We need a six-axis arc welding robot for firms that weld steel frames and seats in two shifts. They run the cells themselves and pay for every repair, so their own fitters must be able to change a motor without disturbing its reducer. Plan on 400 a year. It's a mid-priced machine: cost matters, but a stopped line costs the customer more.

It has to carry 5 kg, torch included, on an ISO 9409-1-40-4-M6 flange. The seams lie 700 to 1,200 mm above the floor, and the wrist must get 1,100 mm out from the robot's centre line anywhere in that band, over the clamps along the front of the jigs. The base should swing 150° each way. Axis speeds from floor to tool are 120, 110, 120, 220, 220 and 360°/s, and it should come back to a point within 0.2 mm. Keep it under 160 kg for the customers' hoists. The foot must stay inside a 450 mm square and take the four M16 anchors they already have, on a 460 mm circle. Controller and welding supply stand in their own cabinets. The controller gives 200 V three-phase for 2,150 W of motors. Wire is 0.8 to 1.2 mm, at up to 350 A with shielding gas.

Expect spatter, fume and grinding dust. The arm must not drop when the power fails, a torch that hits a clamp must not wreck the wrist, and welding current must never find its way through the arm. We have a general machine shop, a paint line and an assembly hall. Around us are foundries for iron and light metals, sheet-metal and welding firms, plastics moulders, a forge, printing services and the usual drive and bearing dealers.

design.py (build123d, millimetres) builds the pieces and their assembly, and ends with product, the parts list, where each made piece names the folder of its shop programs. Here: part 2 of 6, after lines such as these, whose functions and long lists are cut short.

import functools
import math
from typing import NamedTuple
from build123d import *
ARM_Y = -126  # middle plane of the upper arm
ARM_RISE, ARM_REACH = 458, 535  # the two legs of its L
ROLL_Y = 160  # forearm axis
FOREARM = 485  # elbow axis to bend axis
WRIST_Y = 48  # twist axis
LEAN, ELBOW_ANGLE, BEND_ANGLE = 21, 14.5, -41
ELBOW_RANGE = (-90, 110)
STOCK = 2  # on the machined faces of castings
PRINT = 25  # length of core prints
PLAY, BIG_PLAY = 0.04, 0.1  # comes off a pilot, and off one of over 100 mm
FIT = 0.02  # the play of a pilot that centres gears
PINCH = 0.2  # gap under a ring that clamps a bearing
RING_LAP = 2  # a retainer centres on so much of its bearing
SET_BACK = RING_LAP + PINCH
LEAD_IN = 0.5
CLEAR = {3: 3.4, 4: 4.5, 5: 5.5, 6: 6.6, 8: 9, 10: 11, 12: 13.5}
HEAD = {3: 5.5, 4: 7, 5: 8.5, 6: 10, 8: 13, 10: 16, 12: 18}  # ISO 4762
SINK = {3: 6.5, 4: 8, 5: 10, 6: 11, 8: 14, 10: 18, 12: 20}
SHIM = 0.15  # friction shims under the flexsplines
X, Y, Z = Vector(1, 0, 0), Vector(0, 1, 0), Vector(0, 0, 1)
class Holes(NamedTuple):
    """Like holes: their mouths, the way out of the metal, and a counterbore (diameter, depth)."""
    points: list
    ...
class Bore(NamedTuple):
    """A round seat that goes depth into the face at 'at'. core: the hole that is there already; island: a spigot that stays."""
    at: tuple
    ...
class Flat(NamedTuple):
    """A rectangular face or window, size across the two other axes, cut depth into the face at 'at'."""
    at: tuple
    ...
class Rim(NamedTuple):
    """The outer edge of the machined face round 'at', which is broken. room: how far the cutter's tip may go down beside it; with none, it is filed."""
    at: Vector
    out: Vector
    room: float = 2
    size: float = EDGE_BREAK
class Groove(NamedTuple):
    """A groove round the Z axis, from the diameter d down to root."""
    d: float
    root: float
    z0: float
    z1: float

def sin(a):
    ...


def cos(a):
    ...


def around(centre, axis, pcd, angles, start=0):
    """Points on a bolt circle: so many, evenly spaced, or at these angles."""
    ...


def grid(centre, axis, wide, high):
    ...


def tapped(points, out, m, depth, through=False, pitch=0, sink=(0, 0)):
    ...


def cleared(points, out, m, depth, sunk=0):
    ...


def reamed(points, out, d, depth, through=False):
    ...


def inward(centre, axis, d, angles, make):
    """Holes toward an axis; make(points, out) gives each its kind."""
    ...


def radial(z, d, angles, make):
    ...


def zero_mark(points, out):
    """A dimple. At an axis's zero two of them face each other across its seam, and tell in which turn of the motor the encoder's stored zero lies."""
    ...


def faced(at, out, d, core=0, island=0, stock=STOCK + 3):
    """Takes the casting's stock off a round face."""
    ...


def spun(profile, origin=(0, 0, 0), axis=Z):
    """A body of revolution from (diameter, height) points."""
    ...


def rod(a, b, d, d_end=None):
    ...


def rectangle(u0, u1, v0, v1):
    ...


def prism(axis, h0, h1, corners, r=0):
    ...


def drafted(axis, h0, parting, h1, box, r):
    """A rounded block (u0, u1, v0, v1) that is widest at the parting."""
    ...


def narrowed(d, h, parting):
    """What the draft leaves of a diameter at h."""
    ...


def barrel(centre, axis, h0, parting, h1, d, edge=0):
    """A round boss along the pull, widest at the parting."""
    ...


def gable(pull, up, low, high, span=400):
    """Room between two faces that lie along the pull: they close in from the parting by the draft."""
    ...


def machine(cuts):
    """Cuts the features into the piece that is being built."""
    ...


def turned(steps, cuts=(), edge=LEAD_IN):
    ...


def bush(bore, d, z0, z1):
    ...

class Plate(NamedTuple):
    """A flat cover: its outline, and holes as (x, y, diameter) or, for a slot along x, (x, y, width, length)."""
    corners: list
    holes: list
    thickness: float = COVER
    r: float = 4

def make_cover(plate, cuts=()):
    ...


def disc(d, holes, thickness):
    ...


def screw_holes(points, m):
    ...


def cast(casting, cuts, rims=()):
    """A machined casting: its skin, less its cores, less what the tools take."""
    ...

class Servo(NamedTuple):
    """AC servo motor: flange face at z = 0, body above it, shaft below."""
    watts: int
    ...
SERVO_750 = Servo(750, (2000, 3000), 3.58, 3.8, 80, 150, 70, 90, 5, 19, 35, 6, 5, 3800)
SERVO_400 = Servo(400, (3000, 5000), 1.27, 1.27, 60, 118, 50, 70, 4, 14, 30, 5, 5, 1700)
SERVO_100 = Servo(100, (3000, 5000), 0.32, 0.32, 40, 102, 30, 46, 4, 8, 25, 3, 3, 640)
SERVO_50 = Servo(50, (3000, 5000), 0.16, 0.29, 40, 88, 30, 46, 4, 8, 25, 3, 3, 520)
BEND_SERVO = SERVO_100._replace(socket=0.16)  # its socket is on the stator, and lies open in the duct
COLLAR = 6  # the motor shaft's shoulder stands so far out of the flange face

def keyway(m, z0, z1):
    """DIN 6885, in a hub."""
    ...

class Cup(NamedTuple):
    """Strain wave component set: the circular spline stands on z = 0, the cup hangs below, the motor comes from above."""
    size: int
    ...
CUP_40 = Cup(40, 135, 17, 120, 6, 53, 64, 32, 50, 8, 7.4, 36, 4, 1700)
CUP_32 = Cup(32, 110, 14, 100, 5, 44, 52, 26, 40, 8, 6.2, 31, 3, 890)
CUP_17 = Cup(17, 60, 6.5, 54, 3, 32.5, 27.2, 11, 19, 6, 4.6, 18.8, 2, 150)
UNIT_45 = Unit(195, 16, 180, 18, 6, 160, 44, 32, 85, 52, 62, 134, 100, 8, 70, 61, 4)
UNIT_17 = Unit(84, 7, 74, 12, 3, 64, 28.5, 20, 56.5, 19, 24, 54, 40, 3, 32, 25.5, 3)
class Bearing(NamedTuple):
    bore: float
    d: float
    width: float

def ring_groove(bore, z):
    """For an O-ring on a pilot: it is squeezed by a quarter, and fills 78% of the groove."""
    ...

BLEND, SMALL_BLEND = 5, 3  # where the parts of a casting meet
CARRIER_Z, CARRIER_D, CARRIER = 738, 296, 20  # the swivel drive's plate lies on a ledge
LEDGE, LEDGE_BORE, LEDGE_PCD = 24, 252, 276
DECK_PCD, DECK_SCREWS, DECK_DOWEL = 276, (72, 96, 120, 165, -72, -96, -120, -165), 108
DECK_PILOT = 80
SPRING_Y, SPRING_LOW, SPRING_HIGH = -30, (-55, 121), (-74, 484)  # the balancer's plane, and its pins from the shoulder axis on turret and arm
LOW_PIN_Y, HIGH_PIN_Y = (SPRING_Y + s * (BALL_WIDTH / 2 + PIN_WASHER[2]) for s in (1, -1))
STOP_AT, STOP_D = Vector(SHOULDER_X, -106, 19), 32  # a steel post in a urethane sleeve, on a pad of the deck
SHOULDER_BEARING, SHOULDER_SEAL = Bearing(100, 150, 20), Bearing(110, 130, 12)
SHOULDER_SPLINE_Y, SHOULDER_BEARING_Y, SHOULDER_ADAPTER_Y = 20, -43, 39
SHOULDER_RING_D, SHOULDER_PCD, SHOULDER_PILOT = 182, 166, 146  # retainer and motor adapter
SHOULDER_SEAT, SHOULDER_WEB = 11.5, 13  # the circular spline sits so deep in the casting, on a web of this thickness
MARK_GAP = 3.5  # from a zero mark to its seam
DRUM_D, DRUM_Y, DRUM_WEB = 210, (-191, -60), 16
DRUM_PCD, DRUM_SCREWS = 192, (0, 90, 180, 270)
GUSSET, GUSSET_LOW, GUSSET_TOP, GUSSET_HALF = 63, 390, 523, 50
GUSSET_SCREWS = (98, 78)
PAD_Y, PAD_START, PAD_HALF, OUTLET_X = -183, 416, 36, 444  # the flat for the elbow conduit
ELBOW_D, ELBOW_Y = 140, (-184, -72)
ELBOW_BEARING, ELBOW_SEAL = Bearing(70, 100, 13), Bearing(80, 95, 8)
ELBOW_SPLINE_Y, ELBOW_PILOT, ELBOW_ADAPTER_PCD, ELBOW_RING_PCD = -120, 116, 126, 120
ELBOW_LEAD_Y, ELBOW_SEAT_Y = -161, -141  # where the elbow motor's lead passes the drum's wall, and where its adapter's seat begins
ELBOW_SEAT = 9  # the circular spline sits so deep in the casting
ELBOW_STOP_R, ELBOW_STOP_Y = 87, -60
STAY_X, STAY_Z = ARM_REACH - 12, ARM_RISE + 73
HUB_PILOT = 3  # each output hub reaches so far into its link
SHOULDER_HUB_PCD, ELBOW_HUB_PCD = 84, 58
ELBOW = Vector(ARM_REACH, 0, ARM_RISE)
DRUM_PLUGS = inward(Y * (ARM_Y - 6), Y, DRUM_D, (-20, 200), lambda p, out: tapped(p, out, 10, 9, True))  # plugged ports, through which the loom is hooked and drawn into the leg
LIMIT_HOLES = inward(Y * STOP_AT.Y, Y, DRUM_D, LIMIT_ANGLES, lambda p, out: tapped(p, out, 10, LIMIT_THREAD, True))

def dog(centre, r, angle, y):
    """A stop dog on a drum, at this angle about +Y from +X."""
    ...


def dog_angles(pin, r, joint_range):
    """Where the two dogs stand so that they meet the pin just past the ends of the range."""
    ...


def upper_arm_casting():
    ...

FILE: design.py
UPPER_ARM_CUTS = [
    faced(Y * DRUM_Y[0], -Y, DRUM_D + 4, core=174),
    faced(Y * (DRUM_Y[1] - DRUM_WEB), -Y, 112, core=50, stock=3),
    tapped(around(Y * DRUM_Y[0], Y, DRUM_PCD, DRUM_SCREWS), -Y, 4, 9),
    faced(ELBOW + Y * ELBOW_Y[0], -Y, ELBOW_D + 1, core=108, stock=3),
    Bore(ELBOW + Y * ELBOW_Y[0], -Y, ELBOW_PILOT + 2, ELBOW_SEAT_Y - ELBOW_Y[0], core=112),  # so wide that the O-ring passes the lead's slot
    Bore(ELBOW + Y * ELBOW_SEAT_Y, -Y, ELBOW_PILOT, ELBOW_SPLINE_Y - ELBOW_SEAT - ELBOW_SEAT_Y, core=106, lead=1),
    Bore(ELBOW + Y * (ELBOW_SPLINE_Y - ELBOW_SEAT), -Y, CUP_32.d, ELBOW_SEAT, core=82, lead=LEAD_IN),
    CUP_32.rim_threads(ELBOW + Y * ELBOW_SPLINE_Y, -Y, 12.5),
    tapped(around(ELBOW + Y * ELBOW_Y[0], Y, ELBOW_ADAPTER_PCD, 12, 15), -Y, 4, 11),
    tapped([Vector(OUTLET_X, PAD_Y, ARM_RISE)], -Y, 25, 20, True, 1.5, (37, 1)),  # M25 x 1.5 conduit fitting
    faced(Y * DRUM_Y[1], Y, DRUM_D + 4, core=48, stock=3),
    Bore(Y * DRUM_Y[1], Y, SHOULDER_SEAL.bore, HUB_PILOT, core=48, lead=LEAD_IN),
    cleared(around(Y * (DRUM_Y[1] - HUB_PILOT), Y, SHOULDER_HUB_PCD, 8, 22.5), Y, 10, DRUM_WEB - HUB_PILOT),
    reamed(around(Y * (DRUM_Y[1] - HUB_PILOT), Y, SHOULDER_HUB_PCD, [0]), Y, 8, DRUM_WEB - HUB_PILOT, True),
    faced(ELBOW + Y * (ELBOW_Y[1] - SET_BACK), Y, ELBOW_D + 1, core=92),
    Bore(ELBOW + Y * (ELBOW_Y[1] - SET_BACK), Y, ELBOW_BEARING.d, ELBOW_BEARING.width - SET_BACK, core=88, lead=LEAD_IN),
    Bore(ELBOW + Y * (ELBOW_SPLINE_Y + 20), Y, 86, 22.5, core=82),  # cut in line with the bearing's seat; the spline's seat is centred on it
    tapped(around(ELBOW + Y * (ELBOW_Y[1] - SET_BACK), Y, ELBOW_RING_PCD, 8, 22.5), Y, 5, 13),
    faced((SPRING_HIGH[0], HIGH_PIN_Y, SPRING_HIGH[1]), Y, 38, stock=3),
    tapped([Vector(SPRING_HIGH[0], HIGH_PIN_Y, SPRING_HIGH[1])], Y, 12, 27),
    faced((ARM_REACH - ELBOW_STOP_R, ELBOW_STOP_Y, ARM_RISE), Y, STOP_D + 3, stock=3),
    tapped([Vector(ARM_REACH - ELBOW_STOP_R, ELBOW_STOP_Y, ARM_RISE)], Y, 12, 23, True),
    Flat((0, ARM_Y, GUSSET_TOP + 5), Z, (2 * GUSSET + 10, 2 * GUSSET_HALF + 10), 5, rim=30),
    tapped(grid((0, ARM_Y, GUSSET_TOP), Z, *GUSSET_SCREWS), Z, 6, 12.5),
    faced((STAY_X, ARM_Y, STAY_Z), Z, 30, stock=3),
    tapped([Vector(STAY_X, ARM_Y, STAY_Z)], Z, 8, 9),
    *DRUM_PLUGS,
    *LIMIT_HOLES,
    *inward(Y * (DRUM_Y[1] - MARK_GAP), Y, narrowed(DRUM_D, DRUM_Y[1] - MARK_GAP, ARM_Y), [0], zero_mark),
]
UPPER_ARM_RIMS = [Rim(Y * DRUM_Y[0], -Y), Rim(Y * DRUM_Y[1], Y), Rim(ELBOW + Y * ELBOW_Y[0], -Y, PAD_Y - ELBOW_Y[0]), Rim(Vector(SPRING_HIGH[0], HIGH_PIN_Y, SPRING_HIGH[1]), Y),
                  Rim(Vector(0, ARM_Y, GUSSET_TOP), Z), Rim(Vector(STAY_X, ARM_Y, STAY_Z), Z, 1),
                  Rim(ELBOW + Y * (ELBOW_Y[1] - SET_BACK), Y, 0), Rim(Vector(ARM_REACH - ELBOW_STOP_R, ELBOW_STOP_Y, ARM_RISE), Y)]


def make_upper_arm():
    return cast(upper_arm_casting(), UPPER_ARM_CUTS, UPPER_ARM_RIMS)


# ---------------------------------------------------------------- elbow hub and forearm; their origin is on the elbow axis, x along the forearm
HUB_D, HUB_Y, HUB_FLOOR, HUB_PARTING = 138, (-58, 40), 14, -50
HUB_GLAND_Y, HUB_GLAND_ANGLE, HUB_GLAND_R = 2, 0, 65.5
ELBOW_MARK = 233
NECK_D, NECK_FLANGE_D, NECK_FLANGE, NECK_PILOT = 86, 134, 12, 96
NECK_PCD, NECK_SCREWS = 118, (65, 90, 115, 245, 270, 295)  # where a driver passes the forearm
TUBE_D, TAIL_D, NOSE_D, TAIL_X, NOSE_X, FOREARM_WALL = 90, 82, 84, -96, 206, 5
FRONT_BEARING, REAR_BEARING, ROLL_SEAL, REAR_SEAL = Bearing(40, 62, 12), Bearing(30, 47, 9), Bearing(45, 62, 8), Bearing(32, 42, 7)
REAR_BEARING_X, ROLL_SPLINE_X, TAIL_PCD = -50, -91.5, 70.5
REAR_SEAL_SEAT = REAR_SEAL.width + 2.5  # this seal shuts the roll reducer's grease off from the leads
TAIL_DUCT_R, TAIL_DUCT = 31.3, (10, 15)  # a cored way for the roll motor's lead and its plug, from this radius out
LOOP_X, LOOP_Y, LOOP_HATCH, LOOP_SCREWS, LOOP_WINDOW = 90, ROLL_Y + 47, (124, 54), (110, 38), (98, 36)  # the hatch over the roll axis's cable loop
ROLL_PLUG = tapped([Vector(-72, ROLL_Y + 43, 0)], Y, 6, 22, True)  # for grease
GLAND_WAY = Vector(cos(HUB_GLAND_ANGLE), 0, -sin(HUB_GLAND_ANGLE))


@functools.cache
def elbow_hub_casting():
    y0, y1 = HUB_Y
    with BuildPart() as skin:
        add(barrel((0, 0, 0), Y, y0 - STOCK, HUB_PARTING, y1 + STOCK, HUB_D))
        add([dog((0, 0, 0), HUB_D / 2 + 4, a - ELBOW_ANGLE, HUB_PARTING) for a in dog_angles(180, ELBOW_STOP_R, ELBOW_RANGE)])
    with BuildPart() as core:
        add(spun([(0, y0 - PRINT), (30, y0 - PRINT), (34, y0 + HUB_FLOOR + STOCK), (84, y0 + HUB_FLOOR + STOCK), (92, y0 + HUB_FLOOR - 2), (114, y0 + HUB_FLOOR - 2), (HUB_D - 16, y0 + HUB_FLOOR + 3),
                  (HUB_D - 18, y1 - 28), (NECK_PILOT - 2 * STOCK, y1 - 20), (NECK_PILOT - 2 * STOCK, y1), (NECK_PILOT - 8, y1 + PRINT), (0, y1 + PRINT)], (0, 0, 0), Y))
    return skin.part, [core.part]


ELBOW_HUB_CUTS = [
    faced(Y * HUB_Y[0], -Y, HUB_D + 2, core=28, stock=3),
    Bore(Y * HUB_Y[0], -Y, ELBOW_SEAL.bore, HUB_PILOT, core=28, lead=LEAD_IN),
    cleared(around(Y * (HUB_Y[0] + HUB_PILOT), Y, ELBOW_HUB_PCD, 8, 22.5), -Y, 8, HUB_FLOOR - HUB_PILOT),
    reamed(around(Y * (HUB_Y[0] + HUB_PILOT), Y, ELBOW_HUB_PCD, [0]), -Y, 6, HUB_FLOOR - HUB_PILOT, True),
    faced(Y * HUB_Y[1], Y, HUB_D + 2, core=88, stock=3),
    Bore(Y * HUB_Y[1], Y, NECK_PILOT, 6, core=92, lead=LEAD_IN),
    faced(Y * (HUB_Y[0] + HUB_FLOOR), Y, 78, core=30, stock=3),
    tapped(around(Y * HUB_Y[1], Y, NECK_PCD, NECK_SCREWS), Y, 8, 15),
    reamed(around(Y * HUB_Y[1], Y, NECK_PCD, [0]), Y, 6, 9),
    tapped([GLAND_WAY * (HUB_GLAND_R + 2) + Y * HUB_GLAND_Y], GLAND_WAY, 25, 12, True, 1.5, (37, 2)),  # M25 x 1.5 conduit fitting
    *inward(Y * (HUB_Y[0] + MARK_GAP), Y, narrowed(HUB_D, HUB_Y[0] + MARK_GAP, HUB_PARTING), [ELBOW_MARK], zero_mark),
]
ELBOW_HUB_RIMS = [Rim(Y * HUB_Y[0], -Y), Rim(Y * HUB_Y[1], Y)]


def make_elbow_hub():
    return cast(elbow_hub_casting(), ELBOW_HUB_CUTS, ELBOW_HUB_RIMS)


@functools.cache
def forearm_casting():
    w, axis, y0, front = FOREARM_WALL, Y * ROLL_Y, HUB_Y[1], NOSE_X - ROLL_SEAL.width - FRONT_BEARING.width
    wall, duct, (high, wide) = REAR_BEARING_X + REAR_SEAL_SEAT + 3, ROLL_Y - TAIL_DUCT_R, TAIL_DUCT
    with BuildPart() as skin:
        add(spun([(0, TAIL_X - 5), (TAIL_D - 0.5, TAIL_X - 5), (TUBE_D, -46), (TUBE_D, 150), (NOSE_D - 0.5, NOSE_X + 5), (0, NOSE_X + 5)], axis, X) & gable(Z, X, TAIL_X - STOCK - 1, NOSE_X + STOCK + 1))
        add(rod(Y * (y0 - 10), Y * y0, NECK_PILOT + 5) & gable(Z, Y, y0 - 7, ROLL_Y))
        add(rod(Y * (y0 - 10), Y * (y0 + 20), NECK_FLANGE_D) & gable(Z, Y, y0 - STOCK - 1.5, y0 + NECK_FLANGE + 2.5))
        add(spun([(0, y0 + NECK_FLANGE), (NECK_D + 16, y0 + NECK_FLANGE), (NECK_D, y0 + NECK_FLANGE + 8), (NECK_D, ROLL_Y), (0, ROLL_Y)], (0, 0, 0), Y))
        fillet(skin.edges(Select.NEW), BLEND)
        add(drafted(Z, -wide / 2 - w - 1, 0, wide / 2 + w + 1, (TAIL_X - STOCK, REAR_BEARING_X, duct - high - w, ROLL_Y), 2))
        add(drafted(Z, -LOOP_HATCH[1] / 2, 0, LOOP_HATCH[1] / 2, (LOOP_X - LOOP_HATCH[0] / 2, LOOP_X + LOOP_HATCH[0] / 2, ROLL_Y, LOOP_Y + STOCK), 2))
    with BuildPart() as core:
        add(spun([(0, TAIL_X - PRINT), (42, TAIL_X - PRINT), (43, TAIL_X), (43, REAR_BEARING_X - STOCK), (33, REAR_BEARING_X - STOCK), (33, wall), (TUBE_D - 2 * w - 6, wall + 2),
                  (TUBE_D - 2 * w, wall + 6), (TUBE_D - 2 * w, 150), (TUBE_D - 2 * w - 3, front - 14), (54, front - 7), (54, front + STOCK), (57, front + STOCK), (57, NOSE_X), (54, NOSE_X + PRINT), (0, NOSE_X + PRINT)], axis, X))
        add(spun([(0, y0 - PRINT - 5), (NECK_D - 2 * w - 4, y0 - PRINT - 5), (NECK_D - 2 * w - 2, y0), (NECK_D - 2 * w - 2, ROLL_Y), (0, ROLL_Y)], (0, 0, 0), Y))
        add(prism(X, TAIL_X - 10, -20, rectangle(duct - high, duct, -wide / 2, wide / 2), 3))
        add(drafted(Z, -wide / 2 - 2, 0, wide / 2 + 2, (TAIL_X - PRINT + 2, TAIL_X - 2, duct - high - 1, ROLL_Y), 2))
        add(prism(Y, ROLL_Y + 30, LOOP_Y + 2 * PRINT, rectangle(LOOP_X - LOOP_WINDOW[0] / 2, LOOP_X + LOOP_WINDOW[0] / 2, -LOOP_WINDOW[1] / 2, LOOP_WINDOW[1] / 2), LOOP_WINDOW[1] / 2) & gable(Z, Y, ROLL_Y, LOOP_Y + PRINT))
    return skin.part, [core.part]


TAIL_FACE, NOSE_FACE = Vector(TAIL_X, ROLL_Y, 0), Vector(NOSE_X, ROLL_Y, 0)
FOREARM_CUTS = [
    faced(Y * (HUB_Y[1] - 4), -Y, NECK_PILOT + 12, core=70, stock=4),
    faced(Y * HUB_Y[1], -Y, NECK_FLANGE_D + 4, island=NECK_PILOT - PLAY),
    cleared(around(Y * HUB_Y[1], Y, NECK_PCD, NECK_SCREWS), -Y, 8, NECK_FLANGE + 2),
    reamed(around(Y * HUB_Y[1], Y, NECK_PCD, [0]), -Y, 6, 9),
    *[faced(p, Y, SINK[8], stock=3) for p in around(Y * (HUB_Y[1] + NECK_FLANGE), Y, NECK_PCD, NECK_SCREWS)],
    Flat((LOOP_X, LOOP_Y + 4, 0), Y, (LOOP_HATCH[0] + 10, LOOP_HATCH[1] + 10), 4),
    tapped(grid((LOOP_X, LOOP_Y, 0), Y, *LOOP_SCREWS), Y, 4, 13, True),
    ROLL_PLUG,
    zero_mark([NOSE_FACE + Vector(-MARK_GAP, NOSE_D / 2, 0)], Y),
    faced(TAIL_FACE, -X, TAIL_D + 18, core=42),
    Bore(TAIL_FACE, -X, CUP_17.d, ROLL_SPLINE_X - TAIL_X, core=42, lead=LEAD_IN),
    CUP_17.rim_threads((ROLL_SPLINE_X, ROLL_Y, 0), -X, 6.5),
    Bore((ROLL_SPLINE_X, ROLL_Y, 0), -X, REAR_BEARING.d + 1, REAR_BEARING_X - REAR_BEARING.width - ROLL_SPLINE_X, core=42),
    Bore((REAR_BEARING_X - REAR_BEARING.width, ROLL_Y, 0), -X, REAR_BEARING.d, REAR_BEARING.width, core=32, lead=0.4),
    Bore((REAR_BEARING_X, ROLL_Y, 0), -X, REAR_SEAL.d, REAR_SEAL_SEAT, core=32, lead=LEAD_IN),  # the shoulder meets the outer ring only
    Bore((REAR_BEARING_X + REAR_SEAL_SEAT, ROLL_Y, 0), -X, 37, 5, core=32),
    tapped(around(TAIL_FACE, X, TAIL_PCD, 8, 22.5), -X, 3, 9),
    faced(NOSE_FACE, X, NOSE_D + 4, core=54),
    Bore(NOSE_FACE, X, FRONT_BEARING.d, ROLL_SEAL.width + FRONT_BEARING.width, core=54, lead=LEAD_IN),
]
FOREARM_RIMS = [Rim(Y * HUB_Y[1], -Y), Rim(Vector(LOOP_X, LOOP_Y, 0), Y), Rim(NOSE_FACE, X), Rim(TAIL_FACE, -X, size=0.3)]


def make_forearm():
    return cast(forearm_casting(), FOREARM_CUTS, FOREARM_RIMS)


# ---------------------------------------------------------------- front forearm, in the forearm's frame
ROLL_FLANGE_X, ROLL_FLANGE_D, ROLL_PCD, ROLL_PILOT = (208, 218), 80, 66, 48
CONE = [(214, 160, 80), (245, 160, 82), (280, 160, 87), (315, 157, 84), (355, 151, 74), (388, 147, 66), (410, 147, 67), (446, 148, 69)]  # x, centre y, diameter
CUFF_X, CUFF_Y, CUFF_D = (388, 444), 146.5, 70  # the cone ends in a step, against a short barrel round the bend motor
TIP_X, TIP_Y, TIP_HALF, TIP_WALL = (438, FOREARM + 38), (117, 168), 36, 5.5
DUCT_X, DUCT_Y = 346, 182
DUCT_SCREWS = [(DUCT_X + 9, 13), (DUCT_X + 9, -13), (TIP_X[1] - 6, 24), (TIP_X[1] - 6, -24)]
HATCH_CENTRE, HATCH_Z, HATCH, HATCH_SCREWS, HATCH_WINDOW = (473, 141), 44, (66, 52), (54, 41), (38, 26)
BEND_D, BEND_Y, BEND_SEAT_Y = 96, (103, 122), 109
PINION_Y, BEND_MOTOR_X, BRACKET, BRACKET_Y, BRACKET_SCREWS = 151, FOREARM - 49, 16, (130, 160, 172), 51
BRACKET_SCREW_X, BRACKET_DOWEL_X = 4.5, 12  # from the motor's flange
BRACKET_DOWEL_SUNK, BRACKET_DOWEL_OUT = 8, 4  # the dowels stay in the ledges: the bracket lifts off them before the motor's tail meets the roof, and then slides out
TIP_PLUG_Z = -14
BEND = Vector(FOREARM, 0, 0)


def cone(wall):
    rows = CONE[1:] if wall else CONE
    return Solid.make_loft([Wire.make_circle(d / 2 - wall, Plane((x, y, 0), x_dir=(0, -1, 0), z_dir=X)) for x, y, d in rows])


@functools.cache
def front_forearm_casting():
    w, (x0, x1), (y0, y1) = TIP_WALL, TIP_X, TIP_Y
    nose = [(DUCT_X, -TIP_HALF + 8, 18), (DUCT_X + 50, -TIP_HALF + 0.3, 0), (x1 - 0.5, -TIP_HALF + 0.3, 4), (x1 - 0.5, TIP_HALF - 0.3, 4), (DUCT_X + 50, TIP_HALF - 0.3, 0), (DUCT_X, TIP_HALF - 8, 18)]
    with BuildPart() as skin:
        add(cone(0) & gable(Z, X, ROLL_FLANGE_X[1] - STOCK - 1, x1))
        add(drafted(Z, -TIP_HALF, 0, TIP_HALF, (x0, x1, y0, y1), 5))
        add(prism(Y, 140, 200, nose) & drafted(Z, -40, 0, 40, (DUCT_X + 0.2, x1 - 0.6, 149, DUCT_Y + STOCK + 1), 2))
        add(rod(BEND + Y * (BEND_Y[0] - 5), BEND + Y * (BEND_Y[1] + 5), BEND_D) & gable(Z, Y, BEND_Y[0] - STOCK - 1, BEND_Y[1] + 2))
        fillet(skin.edges(Select.NEW), BLEND)
        add(spun([(0, CUFF_X[0] - 4), (CUFF_D - 10, CUFF_X[0] - 4), (CUFF_D, CUFF_X[0] + 1), (CUFF_D, CUFF_X[1] - 5), (CUFF_D - 10, CUFF_X[1]), (0, CUFF_X[1])], Y * CUFF_Y, X))
        add(drafted(Z, 20, 20, HATCH_Z + STOCK, (HATCH_CENTRE[0] - HATCH[0] / 2, HATCH_CENTRE[0] + HATCH[0] / 2, HATCH_CENTRE[1] - HATCH[1] / 2, HATCH_CENTRE[1] + HATCH[1] / 2), 4))
        add(drafted(Z, 0, 0, 30, (x1 - 6, x1 + 7, 130, 162), 3))  # pad for the zeroing gauge, run down to the parting
    with BuildPart() as core:
        add(cone(w - 0.5) - prism(Z, -40, 40, [(DUCT_X - 40, 200), (DUCT_X - 4, DUCT_Y - 4.5), (DUCT_X + 30, DUCT_Y - 4.5), (DUCT_X + 30, 200)]))
        add(spun([(0, ROLL_FLANGE_X[1] - PRINT), (41, ROLL_FLANGE_X[1] - PRINT), (ROLL_PILOT - 2 * STOCK, ROLL_FLANGE_X[1]), (ROLL_PILOT - 2 * STOCK, 232), (66, 243), (66, 250), (0, 250)], Y * ROLL_Y, X))
        add(prism(Y, 153, DUCT_Y + PRINT, [(DUCT_X + 17, -22, 8), (DUCT_X + 52, w - TIP_HALF, 0), (x1 - 9.5, w - TIP_HALF, 12), (x1 - 9.5, TIP_HALF - w, 12), (DUCT_X + 52, TIP_HALF - w, 0), (DUCT_X + 17, 22, 8)]) & drafted(Z, -45, 0, 45, (340, 540, 140, DUCT_Y + PRINT - 1), 2))
        add(prism(Y, BEND_SEAT_Y + UNIT_17.depth - 1, 155, rectangle(x0 + 2, x1 - 10, w - TIP_HALF + 1, TIP_HALF - w - 1), 8))
        add(prism(Y, BRACKET_Y[0] - 3, 155, rectangle(BEND_MOTOR_X - 20, FOREARM - 22, -22, 22), 5))
        add(spun([(0, BEND_Y[0] - PRINT), (56, BEND_Y[0] - PRINT), (UNIT_17.body - 2 * STOCK - 2, BEND_Y[0]), (UNIT_17.body - 2 * STOCK - 2, 142), (0, 142)], BEND, Y))
        add([prism(Y, 110, BRACKET_Y[1] + STOCK, rectangle(BEND_MOTOR_X - 3, BEND_MOTOR_X + BRACKET + 4, *sorted((s * 21.5, s * 40))), 3) for s in (1, -1)], mode=Mode.SUBTRACT)  # ledges for the motor bracket
    return skin.part, [core.part]


ROLL_FACE = Vector(ROLL_FLANGE_X[1], ROLL_Y, 0)
FRONT_FOREARM_CUTS = [
    faced(ROLL_FACE, -X, ROLL_FLANGE_D + 6, core=40),
    Bore(ROLL_FACE, -X, ROLL_PILOT, 6, core=42, lead=LEAD_IN),
    tapped(around(ROLL_FACE, X, ROLL_PCD, 6, 30), -X, 5, 11),
    reamed(around(ROLL_FACE, X, ROLL_PCD, [0]), -X, 5, 8),
    faced(BEND + Y * BEND_Y[0], -Y, BEND_D + 4, core=54),
    Bore(BEND + Y * BEND_Y[0], -Y, UNIT_17.d + 1, BEND_SEAT_Y - BEND_Y[0], core=56),
    Bore(BEND + Y * BEND_SEAT_Y, -Y, UNIT_17.body, UNIT_17.depth + 0.5, core=56, lead=LEAD_IN),
    tapped(around(BEND + Y * BEND_SEAT_Y, Y, UNIT_17.pcd, UNIT_17.screws), -Y, 3, 9),
    Flat(((DUCT_X + TIP_X[1] + 11) / 2, DUCT_Y + 10, 0), Y, (TIP_X[1] - DUCT_X + 12, 2 * TIP_HALF + 12), 10, rim=36),
    Flat((DUCT_X + 15, DUCT_Y, 0), Y, (20, 12), 5, 4),  # the loom's plugs are drawn out of the cone through this notch
    *[Flat((BEND_MOTOR_X + BRACKET / 2, BRACKET_Y[1] + 3, s * 22), Y, (BRACKET + 12, 16), 3, 4) for s in (1, -1)],
    tapped([Vector(BEND_MOTOR_X + BRACKET_SCREW_X, BRACKET_Y[1], s * BRACKET_SCREWS / 2) for s in (1, -1)], Y, 4, 10),
    reamed([Vector(BEND_MOTOR_X + BRACKET_DOWEL_X, BRACKET_Y[1], s * BRACKET_SCREWS / 2) for s in (1, -1)], Y, 3, BRACKET_DOWEL_SUNK),
    tapped([Vector(x, DUCT_Y, z) for x, z in DUCT_SCREWS], Y, 4, 8),
    Flat((*HATCH_CENTRE, HATCH_Z + 5), Z, (HATCH[0] + 8, HATCH[1] + 2), 5, 5),
    Flat((HATCH_CENTRE[0], HATCH_CENTRE[1] + 6, HATCH_Z), Z, HATCH_WINDOW, 17, 5),
    tapped(grid((*HATCH_CENTRE, HATCH_Z), Z, *HATCH_SCREWS), Z, 4, 8),
    tapped([Vector(TIP_X[1], PINION_Y, TIP_PLUG_Z)], X, 10, 10, True),  # grease plug
]
FRONT_FOREARM_RIMS = [Rim(BEND + Y * BEND_Y[0], -Y)]


def make_front_forearm():
    return cast(front_forearm_casting(), FRONT_FOREARM_CUTS, FRONT_FOREARM_RIMS)


# ---------------------------------------------------------------- wrist housing; its origin is where bend and twist axes cross
WRIST_D, WRIST_Z, WRIST_WALL, SPIGOT_D, SPIGOT = 80, (-45, 52), 6, 75, 12
WRIST_SCREW_ANGLES = (45, 225)
NECK_Y, NECK_BOSS, NECK_INSIDE = BEND_SEAT_Y - UNIT_17.out_z - WRIST_Y, 54, 29
WINDOW_Y, WINDOW_PLATE, WINDOW_SCREWS, WINDOW = -43, (62, 70), (51, 59), 50
TWIST_SPLINE_Z, TWIST_BEARING, TWIST_SEAL, SHAFT_BEARING = -87, Bearing(25, 41, 8), Bearing(30, 40, 5), Bearing(8, 22, 7)
WRIST_FLOOR, LINER_D, TWIST_LEAD = TWIST_SPLINE_Z + CUP_17.width, 17.5, (25.5, 0)
SHAFT_BEARING_Z, SHAFT_FLOAT = WRIST_FLOOR + CUP_17.hub_rise + 2, 1.2  # the motor locates the shaft; this bearing floats on a wave washer


@functools.cache
def wrist_housing_casting():
    (z0, z1), inside, low = WRIST_Z, WRIST_D - 2 * WRIST_WALL, WRIST_FLOOR - 2 - STOCK
    with BuildPart() as skin:
        add(spun([(0, low - 5), (70, low - 5), (70, z0 - SPIGOT - 8), (WRIST_D, z0 - SPIGOT), (WRIST_D, z1 + SPIGOT + 5), (0, z1 + SPIGOT + 5)]) & gable(X, Z, low - 1, z1 + SPIGOT + STOCK + 1))
        add(drafted(X, -WINDOW_PLATE[0] / 2, 0, WINDOW_PLATE[0] / 2, (WINDOW_Y - STOCK - 1, 0, -WINDOW_PLATE[1] / 2 - 1, WINDOW_PLATE[1] / 2 + 1), 2))
        fillet(skin.edges(Select.NEW), SMALL_BLEND)
        add(rod((0, 0, 0), Y * (NECK_Y + 8), NECK_BOSS) & gable(X, Y, -WRIST_D, NECK_Y + 2.5 + STOCK))
        fillet(skin.edges(Select.NEW), BLEND)
    with BuildPart() as core:
        add(spun([(0, low - PRINT), (15, low - PRINT), (17, low), (17, WRIST_FLOOR + 19), (54, WRIST_FLOOR + 20), (58, WRIST_FLOOR + 23), (inside - 4, z0 - 3), (inside, z0 + 4), (inside, z1 - 14), (inside - 8, z1 - 10), (25, z1 - 10), (25, z1 + STOCK),
                  (58, z1 + STOCK), (58, z1 + SPIGOT + STOCK), (54, z1 + SPIGOT + PRINT), (0, z1 + SPIGOT + PRINT)]))
        add(rod(Y * (NECK_INSIDE - STOCK), Y * 60, NECK_BOSS + 2), mode=Mode.SUBTRACT)
        add(spun([(0, WINDOW_Y - PRINT), (WINDOW - 2, WINDOW_Y - PRINT), (WINDOW + 2, WINDOW_Y), (WINDOW + 2, 0), (0, 0)], (0, 0, 0), Y))
    return skin.part, [core.part]


WRIST_HOUSING_CUTS = [
    faced(Z * (WRIST_Z[1] + SPIGOT), Z, WRIST_D + 4, core=54, stock=4),
    Bore(Z * (WRIST_Z[1] + SPIGOT), Z, WRIST_D + 4, SPIGOT, island=SPIGOT_D - 0.2),
    Bore(Z * (WRIST_Z[1] + SPIGOT), Z, 62, SPIGOT, core=24),
    Bore(Z * WRIST_Z[1], Z, SERVO_50.pilot, 11, core=24, lead=LEAD_IN),
    tapped(SERVO_50.holes(WRIST_Z[1]), Z, 4, 10, True),
    Flat((TWIST_LEAD[0] - 6, 0, WRIST_Z[1]), Z, (21, 9), 11, 4),  # the twist motor's lead is laid into this notch from the bore
    faced(Z * (WRIST_FLOOR - 2), -Z, 74, core=14, stock=4),
    Bore(Z * (WRIST_Z[0] - SPIGOT - 8), -Z, WRIST_D + 4, SPIGOT + 8, island=SPIGOT_D - 0.2),
    Bore(Z * (WRIST_FLOOR - 2), -Z, CUP_17.d, 2, core=14),
    Bore(Z * WRIST_FLOOR, -Z, 46, 1.5, core=14),
    Bore(Z * (WRIST_FLOOR + 1.5), -Z, SHAFT_BEARING.d, SHAFT_BEARING_Z + SHAFT_BEARING.width + SHAFT_FLOAT - WRIST_FLOOR - 1.5, core=16, lead=LEAD_IN),
    Bore(Z * (SHAFT_BEARING_Z + SHAFT_BEARING.width + SHAFT_FLOAT), -Z, 19, 7 - SHAFT_FLOAT, core=16),
    tapped(around(Z * WRIST_FLOOR, Z, CUP_17.pcd, 6), -Z, 3, 9),
    faced(Y * (NECK_Y + 1.5), Y, NECK_BOSS + 4, stock=4),
    faced(Y * NECK_Y, Y, NECK_BOSS + 4, island=UNIT_17.shaft + 5 - PLAY, stock=2),
    Bore(Y * (NECK_Y + 1.5), Y, UNIT_17.shaft + 1.5, 3.5),
    reamed([Y * (NECK_Y - 2)], Y, LINER_D, NECK_Y - 2 - NECK_INSIDE + STOCK, True),
    cleared(around(Y * NECK_Y, Y, UNIT_17.out_pcd, 12), Y, 3, NECK_Y - NECK_INSIDE + STOCK),
    Flat((0, WINDOW_Y - 4, 0), -Y, (WINDOW_PLATE[0] + 10, WINDOW_PLATE[1] + 10), 4, 5),
    faced(Y * NECK_INSIDE, -Y, WINDOW - 2, stock=8),
    tapped(grid(Y * WINDOW_Y, Y, *WINDOW_SCREWS), -Y, 4, 8),
    *radial(WRIST_Z[1] + SPIGOT / 2, SPIGOT_D - 0.2, WRIST_SCREW_ANGLES, lambda p, out: tapped(p, out, 4, 6.5, True)),
    *radial(WRIST_Z[0] - SPIGOT / 2, SPIGOT_D - 0.2, WRIST_SCREW_ANGLES, lambda p, out: tapped(p, out, 4, 6.5, True)),
    *radial(BEND_D / 2, WRIST_D, [90], zero_mark),
]


def make_wrist_housing():
    return cast(wrist_housing_casting(), WRIST_HOUSING_CUTS)


# ---------------------------------------------------------------- swivel drive
TABLE_Z, TABLE = CARRIER_Z + CARRIER + UNIT_45.out_z, 15
STOP_POST, STOP_SHANK, STOP_FOOT, STOP_SLEEVE = 12, 18, 3, (17, STOP_D, 20)  # the post is as thick as its screw's head; bare, it is the swivel's dog
STOP_POST_STEPS = [(12.5, 0), (STOP_D, 0), (STOP_D, STOP_FOOT), (STOP_SHANK, STOP_FOOT), (STOP_SHANK, STOP_POST), (12.5, STOP_POST)]
SWIVEL_STOP_R, SWITCH_ANGLES, SWITCH_GAP = 115, (157, 203), 0.8  # the dog trips a switch at 152.5 degrees, 15 before it meets the stop; the gap is set by the switch's thread
POST_PCD, POST, MOTOR_PLATE_THICK = 216, 65, 6
BELT_PITCH, BELT_WIDTH, BELT_CENTRES, PULLEY_TEETH, BELT_Z = 5, 15, 78.7, (54, 36), 691
BELT_LAND, BELT_BACK = 0.57, 1.17
SWIVEL_LINER_D, SWIVEL_LINER_LOW = 50, 660
INPUT_Z, MOTOR_PLATE_Z = CARRIER_Z + CARRIER + UNIT_45.in_z, CARRIER_Z - POST - MOTOR_PLATE_THICK
PLATE_BACK, JACK_AT, JACK_D = -90, Vector(-104, 24, 0), 16  # a screw in this post pushes the motor plate along its slots, and tightens the belt
JACK_Z = -POST - MOTOR_PLATE_THICK / 2
JACK_STEPS = bush(0, JACK_D, JACK_Z - 6, 0)
JACK_CUTS = [tapped([Vector(0, 0, 0)], Z, 8, 17), tapped([Vector(-JACK_D / 2, 0, JACK_Z)], -X, 6, JACK_D, True)]

CARRIER_STEPS = bush(UNIT_45.body, CARRIER_D - 2 * PLAY, 0, CARRIER)
CARRIER_CUTS = [cleared(around(Z * CARRIER, Z, LEDGE_PCD, 12), Z, 8, CARRIER, sunk=9), cleared([JACK_AT + Z * CARRIER], Z, 8, CARRIER, sunk=9),
                tapped(around(Z * CARRIER, Z, UNIT_45.pcd, UNIT_45.screws), Z, 6, CARRIER, True),
                tapped(around(Z * CARRIER, Z, POST_PCD, 4, 45), Z, 8, CARRIER, True), tapped(around(Z * CARRIER, Z, 2 * SWIVEL_STOP_R, [180]), Z, 12, CARRIER, True),
                tapped(around(Z * CARRIER, Z, 2 * SWIVEL_STOP_R, SWITCH_ANGLES), Z, 12, CARRIER, True, 1)]
TABLE_STEPS = [(UNIT_45.shaft + 1.5, -1.5), (UNIT_45.shaft + 5 - PLAY, -1.5), (UNIT_45.shaft + 5 - PLAY, 0), (CARRIER_D, 0), (CARRIER_D, TABLE), (DECK_PILOT - PLAY, TABLE), (DECK_PILOT - PLAY, TABLE + 4),
               (SWIVEL_LINER_D, TABLE + 4), (SWIVEL_LINER_D, 2), (UNIT_45.shaft + 1.5, 2)]
TABLE_CUTS = [cleared(around(Z * TABLE, Z, UNIT_45.out_pcd, 12), Z, 8, TABLE, sunk=8.5),
              tapped(around(Z * TABLE, Z, DECK_PCD, DECK_SCREWS), Z, 8, TABLE, True), tapped(around(Z * TABLE, Z, 2 * SWIVEL_STOP_R, [0]), Z, 12, TABLE, True),
              reamed(around(Z * TABLE, Z, DECK_PCD, [DECK_DOWEL]), Z, 8, 8)]
SWIVEL_LINER_STEPS = [(44, SWIVEL_LINER_LOW - TABLE_Z - TABLE - 4), (SWIVEL_LINER_D - 0.5, SWIVEL_LINER_LOW - TABLE_Z - TABLE - 4), (SWIVEL_LINER_D - 0.5, -23), (SWIVEL_LINER_D + 0.7, -18.5), (SWIVEL_LINER_D + 0.7, 0), (55, 0), (55, 3), (44, 3)]
SWIVEL_LINER_WAIST = Groove(SWIVEL_LINER_D + 0.7, SWIVEL_LINER_D + 0.08, -17.2, 0)  # leaves a barb under the table
PULLEY_CUTS = [cleared(around(Z * (INPUT_Z - BELT_Z), Z, UNIT_45.in_pcd, 6), Z, 4, INPUT_Z - BELT_Z + 10)]
MOTOR_PLATE = Plate([(PLATE_BACK, -88), (90, -88), (120, -37), (120, 37), (90, 88), (PLATE_BACK, 88)],
                    [(0, 0, 72), (BELT_CENTRES, 0, SERVO_750.pilot + 0.3), *[(p.X, p.Y, CLEAR[8], 15) for p in around((0, 0, 0), Z, POST_PCD, 4, 45)]], MOTOR_PLATE_THICK, 12)
MOTOR_PLATE_CUTS = [tapped([p + X * BELT_CENTRES for p in SERVO_750.holes(MOTOR_PLATE_THICK)], Z, SERVO_750.screw, MOTOR_PLATE_THICK, True)]


def make_swivel_carrier():
    return turned(CARRIER_STEPS, CARRIER_CUTS)


def make_swivel_table():
    return turned(TABLE_STEPS, TABLE_CUTS)


def make_swivel_liner():
    return turned(SWIVEL_LINER_STEPS, [SWIVEL_LINER_WAIST])


def make_stop_post():
    return turned(STOP_POST_STEPS)


def make_jack_post():
    return turned(JACK_STEPS, JACK_CUTS)


def make_motor_plate():
    return make_cover(MOTOR_PLATE, MOTOR_PLATE_CUTS)


def pitch_radius(teeth):
    return teeth * BELT_PITCH / math.pi / 2


def make_pulley(teeth, bore, z0, z1):
    """HTD 5M; the belt's middle is at z = 0."""
    r, half = pitch_radius(teeth) - BELT_LAND, BELT_WIDTH / 2 + 1
    with BuildPart() as pulley:
        with BuildSketch(Plane.XY.offset(-half)):
            Circle(r)
            with PolarLocations(r - 0.5, teeth):
                Circle(1.6, mode=Mode.SUBTRACT)
        extrude(amount=2 * half)
        add([rod(Z * half, Z * z1, 2 * r + 5), rod(Z * z0, Z * -half, 2 * r + 5)])
        Hole(bore / 2)
    return pulley.part

def make_input_pulley():
    seat = INPUT_Z - BELT_Z
    with BuildPart() as pulley:
        add(make_pulley(PULLEY_TEETH[0], UNIT_45.bore + 1, -10, seat + 3))
        add(rod(Z * seat, Z * (seat + 4), UNIT_45.in_d + PLAY), mode=Mode.SUBTRACT)
        machine(PULLEY_CUTS)
    return pulley.part


def make_motor_pulley():
    m, low = SERVO_750, MOTOR_PLATE_Z + COLLAR - BELT_Z
    with BuildPart() as pulley:
        add(make_pulley(PULLEY_TEETH[1], m.shaft, -10, 10))
        add(spun(bush(m.shaft, 34, low, MOTOR_PLATE_Z + m.shaft_length + 0.5 - BELT_Z)))
        add(keyway(m, -20, 20), mode=Mode.SUBTRACT)
    return pulley.part


def make_belt():
    def loop(out):
        r1, r2 = (pitch_radius(t) + out for t in PULLEY_TEETH)
        s = (r1 - r2) / BELT_CENTRES
        c = math.sqrt(1 - s * s)
        a, b = (r1 * s, r1 * c, 0), (BELT_CENTRES + r2 * s, r2 * c, 0)
        a2, b2 = (a[0], -a[1], 0), (b[0], -b[1], 0)
        return Wire([Edge.make_three_point_arc(a, (-r1, 0, 0), a2), Edge.make_line(a2, b2), Edge.make_three_point_arc(b2, (BELT_CENTRES + r2, 0, 0), b), Edge.make_line(b, a)])
    with BuildPart() as belt:
        extrude(Face(loop(BELT_BACK), [loop(-BELT_LAND)]), BELT_WIDTH / 2, both=True)
    return belt.part


def make_proximity_switch():
    return turned([(0, -50), (10, -50), (10, -45), (12, -45), (12, 0), (0, 0)])


# ---------------------------------------------------------------- shoulder and elbow: the same pieces in two sizes, in the reducer's frame
class Joint(NamedTuple):
    cup: Cup
    motor: Servo
    bearing: Bearing
    seal: Bearing
    face_z: float  # the hub's face against the link
    bearing_z: float  # the bearing's outer side
    hub_pcd: float
    hub_screw: int
    dowel: int
    play: float
    pocket: tuple
    clamp: tuple  # diameter, thickness, bolt circle, screw
    ring: tuple  # diameter, thickness, bolt circle, screw, number, first angle

    @property
    def clamp_z(self):
        return self.bearing_z + self.bearing.width

    @property
    def nose(self):
        return self.cup.boss + 2


SHOULDER_JOINT = Joint(CUP_40, SERVO_750, SHOULDER_BEARING, SHOULDER_SEAL, DRUM_Y[1] - HUB_PILOT - SHOULDER_SPLINE_Y, SHOULDER_BEARING_Y - SHOULDER_SPLINE_Y, SHOULDER_HUB_PCD, 10, 8, BIG_PLAY, (60, 30),
                       (116, 6, 84, 5), (SHOULDER_RING_D, 14, SHOULDER_PCD, 6, 10, 0))
ELBOW_JOINT = Joint(CUP_32, SERVO_400, ELBOW_BEARING, ELBOW_SEAL, ELBOW_SPLINE_Y - HUB_Y[0] - HUB_PILOT, ELBOW_SPLINE_Y - ELBOW_Y[1], ELBOW_HUB_PCD, 8, 6, PLAY, (40, 20),
                    (82, 4, 62, 3), (ELBOW_D - 2, 12, ELBOW_RING_PCD, 5, 8, 22.5))


def cup_seat(c, d):
    """A shaft's end that carries a flexspline on its friction shim: face and pilot."""
    return [(d, c.low - SHIM), (c.bore - FIT, c.low - SHIM), (c.bore - FIT, c.low + 3), (0, c.low + 3)]


def cup_threads(c):
    return tapped(c.boss_holes(c.low - SHIM), Z, c.screw, 2.5 * c.screw)


def hub_steps(j):
    d, (pocket, deep) = j.seal.bore - j.play, j.pocket
    return [(0, j.face_z + deep), (pocket, j.face_z + deep), (pocket, j.face_z), (d, j.face_z), (d, j.bearing_z), (j.bearing.bore, j.bearing_z), (j.bearing.bore, j.clamp_z - PINCH),
            (j.nose - PLAY, j.clamp_z - PINCH), *cup_seat(j.cup, j.nose - PLAY)]


def hub_cuts(j):
    return [tapped(around(Z * j.face_z, Z, j.hub_pcd, 8, 22.5), -Z, j.hub_screw, 1.5 * j.hub_screw + 4), reamed(around(Z * j.face_z, Z, j.hub_pcd, [0]), -Z, j.dowel, 10),
            tapped(around(Z * (j.clamp_z - PINCH), Z, j.clamp[2], 8), Z, j.clamp[3], 2 * j.clamp[3] + 1), cup_threads(j.cup)]


def clamp_steps(j):
    return bush(j.nose, j.clamp[0], 0, j.clamp[1])


def clamp_cuts(j):
    return [cleared(around(Z * j.clamp[1], Z, j.clamp[2], 8), Z, j.clamp[3], j.clamp[1])]


def retainer_steps(b, seal, d, thick):
    """Holds a bearing's outer ring, which it meets at z = 0, and the seal."""
    lip = (b.bore + b.d) / 2 + 2
    return [(seal.d, -thick), (d, -thick), (d, RING_LAP), (b.d + PLAY, RING_LAP), (b.d + PLAY, 0), (lip, 0), (lip, seal.width - thick), (seal.d, seal.width - thick)]


def retainer_cuts(d, thick, pcd, m, number, start):
    return [cleared(around(Z * -thick, Z, pcd, number, start), -Z, m, thick + RING_LAP, sunk=m + 0.5)]


def washer_ring(c):
    return disc(c.boss, [(0, 0, c.bore), *screw_holes(c.boss_holes(0), c.screw)], c.washer)


def spline_lip(c, m, lip_z, room=1.5):
    """An adapter's inside, from the motor's pilot to the lip that centres it on the circular spline, which stays in its casting when the motor is drawn."""
    return [(m.pilot, c.motor_z), (m.pilot, c.width + room), (c.d + FIT, c.width + room), (c.d + FIT, lip_z)]


def head_pockets(c):
    """In an adapter, over the circular spline's screws."""
    return Holes(c.rim_holes(c.width + 1.5), -Z, HEAD[c.screw] + 1, c.screw - 1, through=False)


def motor_threads(c, m, room=1.5):
    return tapped(m.holes(c.motor_z), Z, m.screw, c.motor_z - c.width - room, True)


SHOULDER_SEAT_Z, ELBOW_SEAT_Z, ROLL_SEAT_Z = SHOULDER_ADAPTER_Y - SHOULDER_SPLINE_Y, ELBOW_SPLINE_Y - ELBOW_Y[0], ROLL_SPLINE_X - TAIL_X
SHOULDER_LIP_Z, ELBOW_LIP_Z, ROLL_HEAD_ROOM = SHOULDER_SEAT + 0.5, ELBOW_SEAT + 0.5, 3.5
ELBOW_RIM_D, ELBOW_RIM, ELBOW_CAP_ANGLES = 135, 12, (-30, 90, 210)
SHOULDER_RING_Z, ELBOW_RING_Z = 15.5, 17.5  # the O-rings that shut the grease in
SHOULDER_GROOVE, ELBOW_GROOVE = ring_groove(SHOULDER_PILOT, SHOULDER_RING_Z), ring_groove(ELBOW_PILOT, ELBOW_RING_Z)
ROLL_RIM_D, TAIL_CAP_Z, TAIL_CAP_ANGLES = 78, 12.5, (90, 270)
SHOULDER_ADAPTER_STEPS = [(SHOULDER_PILOT - BIG_PLAY, SHOULDER_LIP_Z), (SHOULDER_PILOT - BIG_PLAY, SHOULDER_SEAT_Z), (SHOULDER_RING_D, SHOULDER_SEAT_Z), (SHOULDER_RING_D, CUP_40.motor_z),
                          *spline_lip(CUP_40, SERVO_750, SHOULDER_LIP_Z)]
SHOULDER_ADAPTER_CUTS = [motor_threads(CUP_40, SERVO_750), head_pockets(CUP_40), cleared(around(Z * CUP_40.motor_z, Z, SHOULDER_PCD, 8, 22.5), Z, 8, CUP_40.motor_z - SHOULDER_SEAT_Z)]
ELBOW_ADAPTER_STEPS = [(ELBOW_PILOT - BIG_PLAY, ELBOW_LIP_Z), (ELBOW_PILOT - BIG_PLAY, ELBOW_SEAT_Z), (ELBOW_RIM_D, ELBOW_SEAT_Z), (ELBOW_RIM_D, ELBOW_SEAT_Z + ELBOW_RIM), (106, ELBOW_SEAT_Z + ELBOW_RIM), (106, 32), (86, 32),
                       (86, CUP_32.motor_z), *spline_lip(CUP_32, SERVO_400, ELBOW_LIP_Z)]
ELBOW_ADAPTER_CUTS = [tapped(SERVO_400.holes(CUP_32.width + 1.5), -Z, 4, CUP_32.motor_z - CUP_32.width - 1.5, True), head_pockets(CUP_32),
                      cleared(around(Z * (ELBOW_SEAT_Z + ELBOW_RIM), Z, ELBOW_ADAPTER_PCD, 12, 15), Z, 4, ELBOW_RIM),
                      *radial(ELBOW_SEAT_Z + ELBOW_RIM / 2, ELBOW_RIM_D, ELBOW_CAP_ANGLES, lambda p, out: tapped(p, out, 4, 9)),
                      *radial(ELBOW_SPLINE_Y - ELBOW_LEAD_Y, ELBOW_PILOT, [180], lambda p, out: Holes(p, out, 16, 6))]
ROLL_ADAPTER_STEPS = [(ROLL_RIM_D, ROLL_SEAT_Z), (ROLL_RIM_D, CUP_17.motor_z), *spline_lip(CUP_17, SERVO_100, ROLL_SEAT_Z, ROLL_HEAD_ROOM)]
ROLL_ADAPTER_CUTS = [motor_threads(CUP_17, SERVO_100, ROLL_HEAD_ROOM), cleared(around(Z * CUP_17.motor_z, Z, TAIL_PCD, 8, 22.5), Z, 3, CUP_17.motor_z - ROLL_SEAT_Z),
                     Flat((-ROLL_RIM_D / 2, 0, (ROLL_SEAT_Z + CUP_17.motor_z) / 2), -X, (9, 24), ROLL_RIM_D / 2 - TAIL_DUCT_R, 4),  # an open notch for the lead
                     *radial(TAIL_CAP_Z, ROLL_RIM_D, TAIL_CAP_ANGLES, lambda p, out: tapped(p, out, 3, 7))]
ELBOW_RING_MARK = radial(MARK_GAP - ELBOW_JOINT.ring[1], ELBOW_JOINT.ring[0], [ELBOW_MARK - ELBOW_ANGLE], zero_mark)
BIG_END_WASHER, SMALL_END_WASHER = disc(25, [(0, 0, CLEAR[5])], 3), disc(13, [(0, 0, CLEAR[3])], 1.5)


def make_output_hub(j):
    return turned(hub_steps(j), hub_cuts(j))


def make_clamp_ring(j):
    return turned(clamp_steps(j), clamp_cuts(j))


def make_retainer(b, seal, ring, cuts=()):
    return turned(retainer_steps(b, seal, *ring[:2]), [*retainer_cuts(*ring), *cuts])


def make_washer_ring(c):
    return make_cover(washer_ring(c))


def make_friction_shim(c):
    return make_cover(washer_ring(c)._replace(thickness=SHIM))


def make_shoulder_adapter():
    return turned(SHOULDER_ADAPTER_STEPS, [SHOULDER_GROOVE, *SHOULDER_ADAPTER_CUTS])


def make_elbow_adapter():
    return turned(ELBOW_ADAPTER_STEPS, [ELBOW_GROOVE, *ELBOW_ADAPTER_CUTS])


def make_roll_adapter():
    return turned(ROLL_ADAPTER_STEPS, ROLL_ADAPTER_CUTS)


# ---------------------------------------------------------------- roll tube, in the roll reducer's frame
TUBE_FACE, TUBE_BACK = (ROLL_SPLINE_X - x for x in reversed(ROLL_FLANGE_X))
FRONT_BEARING_Z, REAR_BEARING_Z = ROLL_SPLINE_X - NOSE_X + ROLL_SEAL.width, ROLL_SPLINE_X - REAR_BEARING_X
ROLL_TUBE_D, ROLL_TUBE_BORE, ROLL_SLOT, ROLL_SLOT_X = 34, 24, (14, 48), 148
LOCK_NUT, LOCK_NUT_Z = (30, 45, 7), REAR_BEARING_Z + REAR_BEARING.width  # KM6, M30 x 1.5
ROLL_TUBE_STEPS = [(0, -60), (ROLL_TUBE_BORE, -67.2), (ROLL_TUBE_BORE, TUBE_FACE - 4), (ROLL_PILOT - PLAY, TUBE_FACE - 4), (ROLL_PILOT - PLAY, TUBE_FACE), (ROLL_FLANGE_D, TUBE_FACE), (ROLL_FLANGE_D, TUBE_BACK),
                   (ROLL_SEAL.bore, TUBE_BACK), (ROLL_SEAL.bore, FRONT_BEARING_Z), (FRONT_BEARING.bore, FRONT_BEARING_Z), (FRONT_BEARING.bore, FRONT_BEARING_Z + FRONT_BEARING.width + 1),
                   (ROLL_TUBE_D, FRONT_BEARING_Z + FRONT_BEARING.width + 4), (ROLL_TUBE_D, REAR_BEARING_Z - 15), (REAR_SEAL.bore, REAR_BEARING_Z - 15), (REAR_SEAL.bore, REAR_BEARING_Z - 1.5),
                   (REAR_BEARING.bore, REAR_BEARING_Z - 0.5), *cup_seat(CUP_17, REAR_BEARING.bore)]
ROLL_TUBE_CUTS = [cleared(around(Z * TUBE_BACK, Z, ROLL_PCD, 6, 30), Z, 5, TUBE_BACK - TUBE_FACE, sunk=5.5), reamed(around(Z * TUBE_FACE, Z, ROLL_PCD, [0]), -Z, 5, 5), cup_threads(CUP_17),
                  Flat((-ROLL_TUBE_D / 2, 0, ROLL_SPLINE_X - ROLL_SLOT_X), -X, ROLL_SLOT, 9, 5), *radial(TUBE_BACK - MARK_GAP, ROLL_FLANGE_D, [0], zero_mark)]


def make_roll_tube():
    return turned(ROLL_TUBE_STEPS, ROLL_TUBE_CUTS)


def make_slot_grommet():
    """Lines the slot through which the wrist's leads enter the tube."""
    def oblong(out):
        (wide, long), z = ROLL_SLOT, ROLL_SPLINE_X - ROLL_SLOT_X
        return prism(X, -ROLL_TUBE_D, 0, rectangle(-wide / 2 - out, wide / 2 + out, z - long / 2 - out, z + long / 2 + out), 5 + out)
    with BuildPart() as grommet:
        add(oblong(1.2) & spun(bush(ROLL_TUBE_BORE - 1.6, ROLL_TUBE_D + 1.6, TUBE_FACE, 0)))
        add(spun(bush(ROLL_TUBE_BORE, ROLL_TUBE_D, TUBE_FACE, 0)) - oblong(0), mode=Mode.SUBTRACT)
        add(oblong(-1), mode=Mode.SUBTRACT)
    return grommet.part


def make_lock_nut():
    bore, d, height = LOCK_NUT
    with BuildPart() as nut:
        add(turned([(bore, 0), (38, 0), (d, 2), (d, height), (bore, height)]))
        with PolarLocations(d / 2, 4):
            Box(4, 5, 3 * height, mode=Mode.SUBTRACT)
    return nut.part


# ---------------------------------------------------------------- bend drive but for the ring
BEND_RING, BEVEL_TEETH, BEVEL_FACE, GEAR_WEB = 7, (24, 48), 7, (11.5, 15)  # module 1; the web's faces from the cone's apex
BEND_RING_STEPS = bush(UNIT_17.body + 0.2, BEND_D, 0, BEND_RING)
BEND_RING_CUTS = [cleared(around(Z * BEND_RING, Z, UNIT_17.pcd, UNIT_17.screws), Z, 3, BEND_RING, sunk=2), *radial(BEND_RING / 2, BEND_D, [180], zero_mark)]
MESH_SHIM = 0.5  # one under the motor's flange and one under the gear's spacer; each is chosen from 0.2 to 0.8, in steps of 0.05, for full contact at 0.1 to 0.15 of backlash
MOTOR_SHIM = Plate(rectangle(*[s * BEND_SERVO.square / 2 for s in (-1, 1, -1, 1)]), [(0, 0, BEND_SERVO.pilot + 0.3), *screw_holes(BEND_SERVO.holes(0), BEND_SERVO.screw)], MESH_SHIM)
GEAR_SHIM = disc(UNIT_17.in_d - 0.5, [(0, 0, UNIT_17.bore), *screw_holes(around((0, 0, 0), Z, UNIT_17.in_pcd, 6), 3)], MESH_SHIM)
GEAR_SPACER = PINION_Y + GEAR_WEB[0] - BEND_SEAT_Y + UNIT_17.in_z - MESH_SHIM
GEAR_SPACER_STEPS = [(UNIT_17.bore, 0), (UNIT_17.in_d + FIT, 0), (UNIT_17.in_d + FIT, -3), (UNIT_17.in_d + 2.4, -3), (UNIT_17.in_d + 2.4, 1.5), (UNIT_17.in_d - FIT, 2.7), (UNIT_17.in_d - FIT, GEAR_SPACER),
                     (UNIT_17.bore, GEAR_SPACER)]  # its skirt centres it on the reducer's input, its top centres the gear
GEAR_SPACER_CUTS = [cleared(around(Z * GEAR_SPACER, Z, UNIT_17.in_pcd, 6), Z, 3, GEAR_SPACER)]
GEAR_CUTS = [cleared(around(Z * GEAR_WEB[1], Z, UNIT_17.in_pcd, 6), Z, 3, GEAR_WEB[1] - GEAR_WEB[0])]
PINION_SET = radial(33, 18, [0], lambda p, out: tapped(p, out, 3, 5, True))
BEND_LINER, BEND_LINER_BORE = 94, 14.5  # it ends above the gear hood, and a motor's plug passes it
BEND_LINER_STEPS = [(BEND_LINER_BORE, -1.5), (22, -1.5), (22, 0), (LINER_D + 0.6, 0), (LINER_D + 0.6, 11), (LINER_D - 0.4, 13), (LINER_D - 0.4, BEND_LINER), (BEND_LINER_BORE, BEND_LINER)]
BEND_LINER_WAIST = Groove(LINER_D + 0.6, LINER_D + 0.06, 0, 10.2)  # leaves a barb behind the wall
BRACKET_PLAN = [(-21, BRACKET_Y[0] - PINION_Y, 3), (21, BRACKET_Y[0] - PINION_Y, 3), (21, BRACKET_Y[1] - PINION_Y, 0), (29.5, BRACKET_Y[1] - PINION_Y, 0), (29.5, BRACKET_Y[2] - PINION_Y, 0),
                (-29.5, BRACKET_Y[2] - PINION_Y, 0), (-29.5, BRACKET_Y[1] - PINION_Y, 0), (-21, BRACKET_Y[1] - PINION_Y, 0)]
HOOD_D, HOOD_WALL, HOOD_ROOF, HOOD_TUNNEL, HOOD_SCREWS = 51, 1.5, 17.3, 33, 21  # inside; the hood keeps the grease on the bevel gears, and the leads off them
HOOD_BACK, HOOD_TAB = BEND_MOTOR_X + BRACKET - FOREARM, BRACKET_Y[2] - PINION_Y
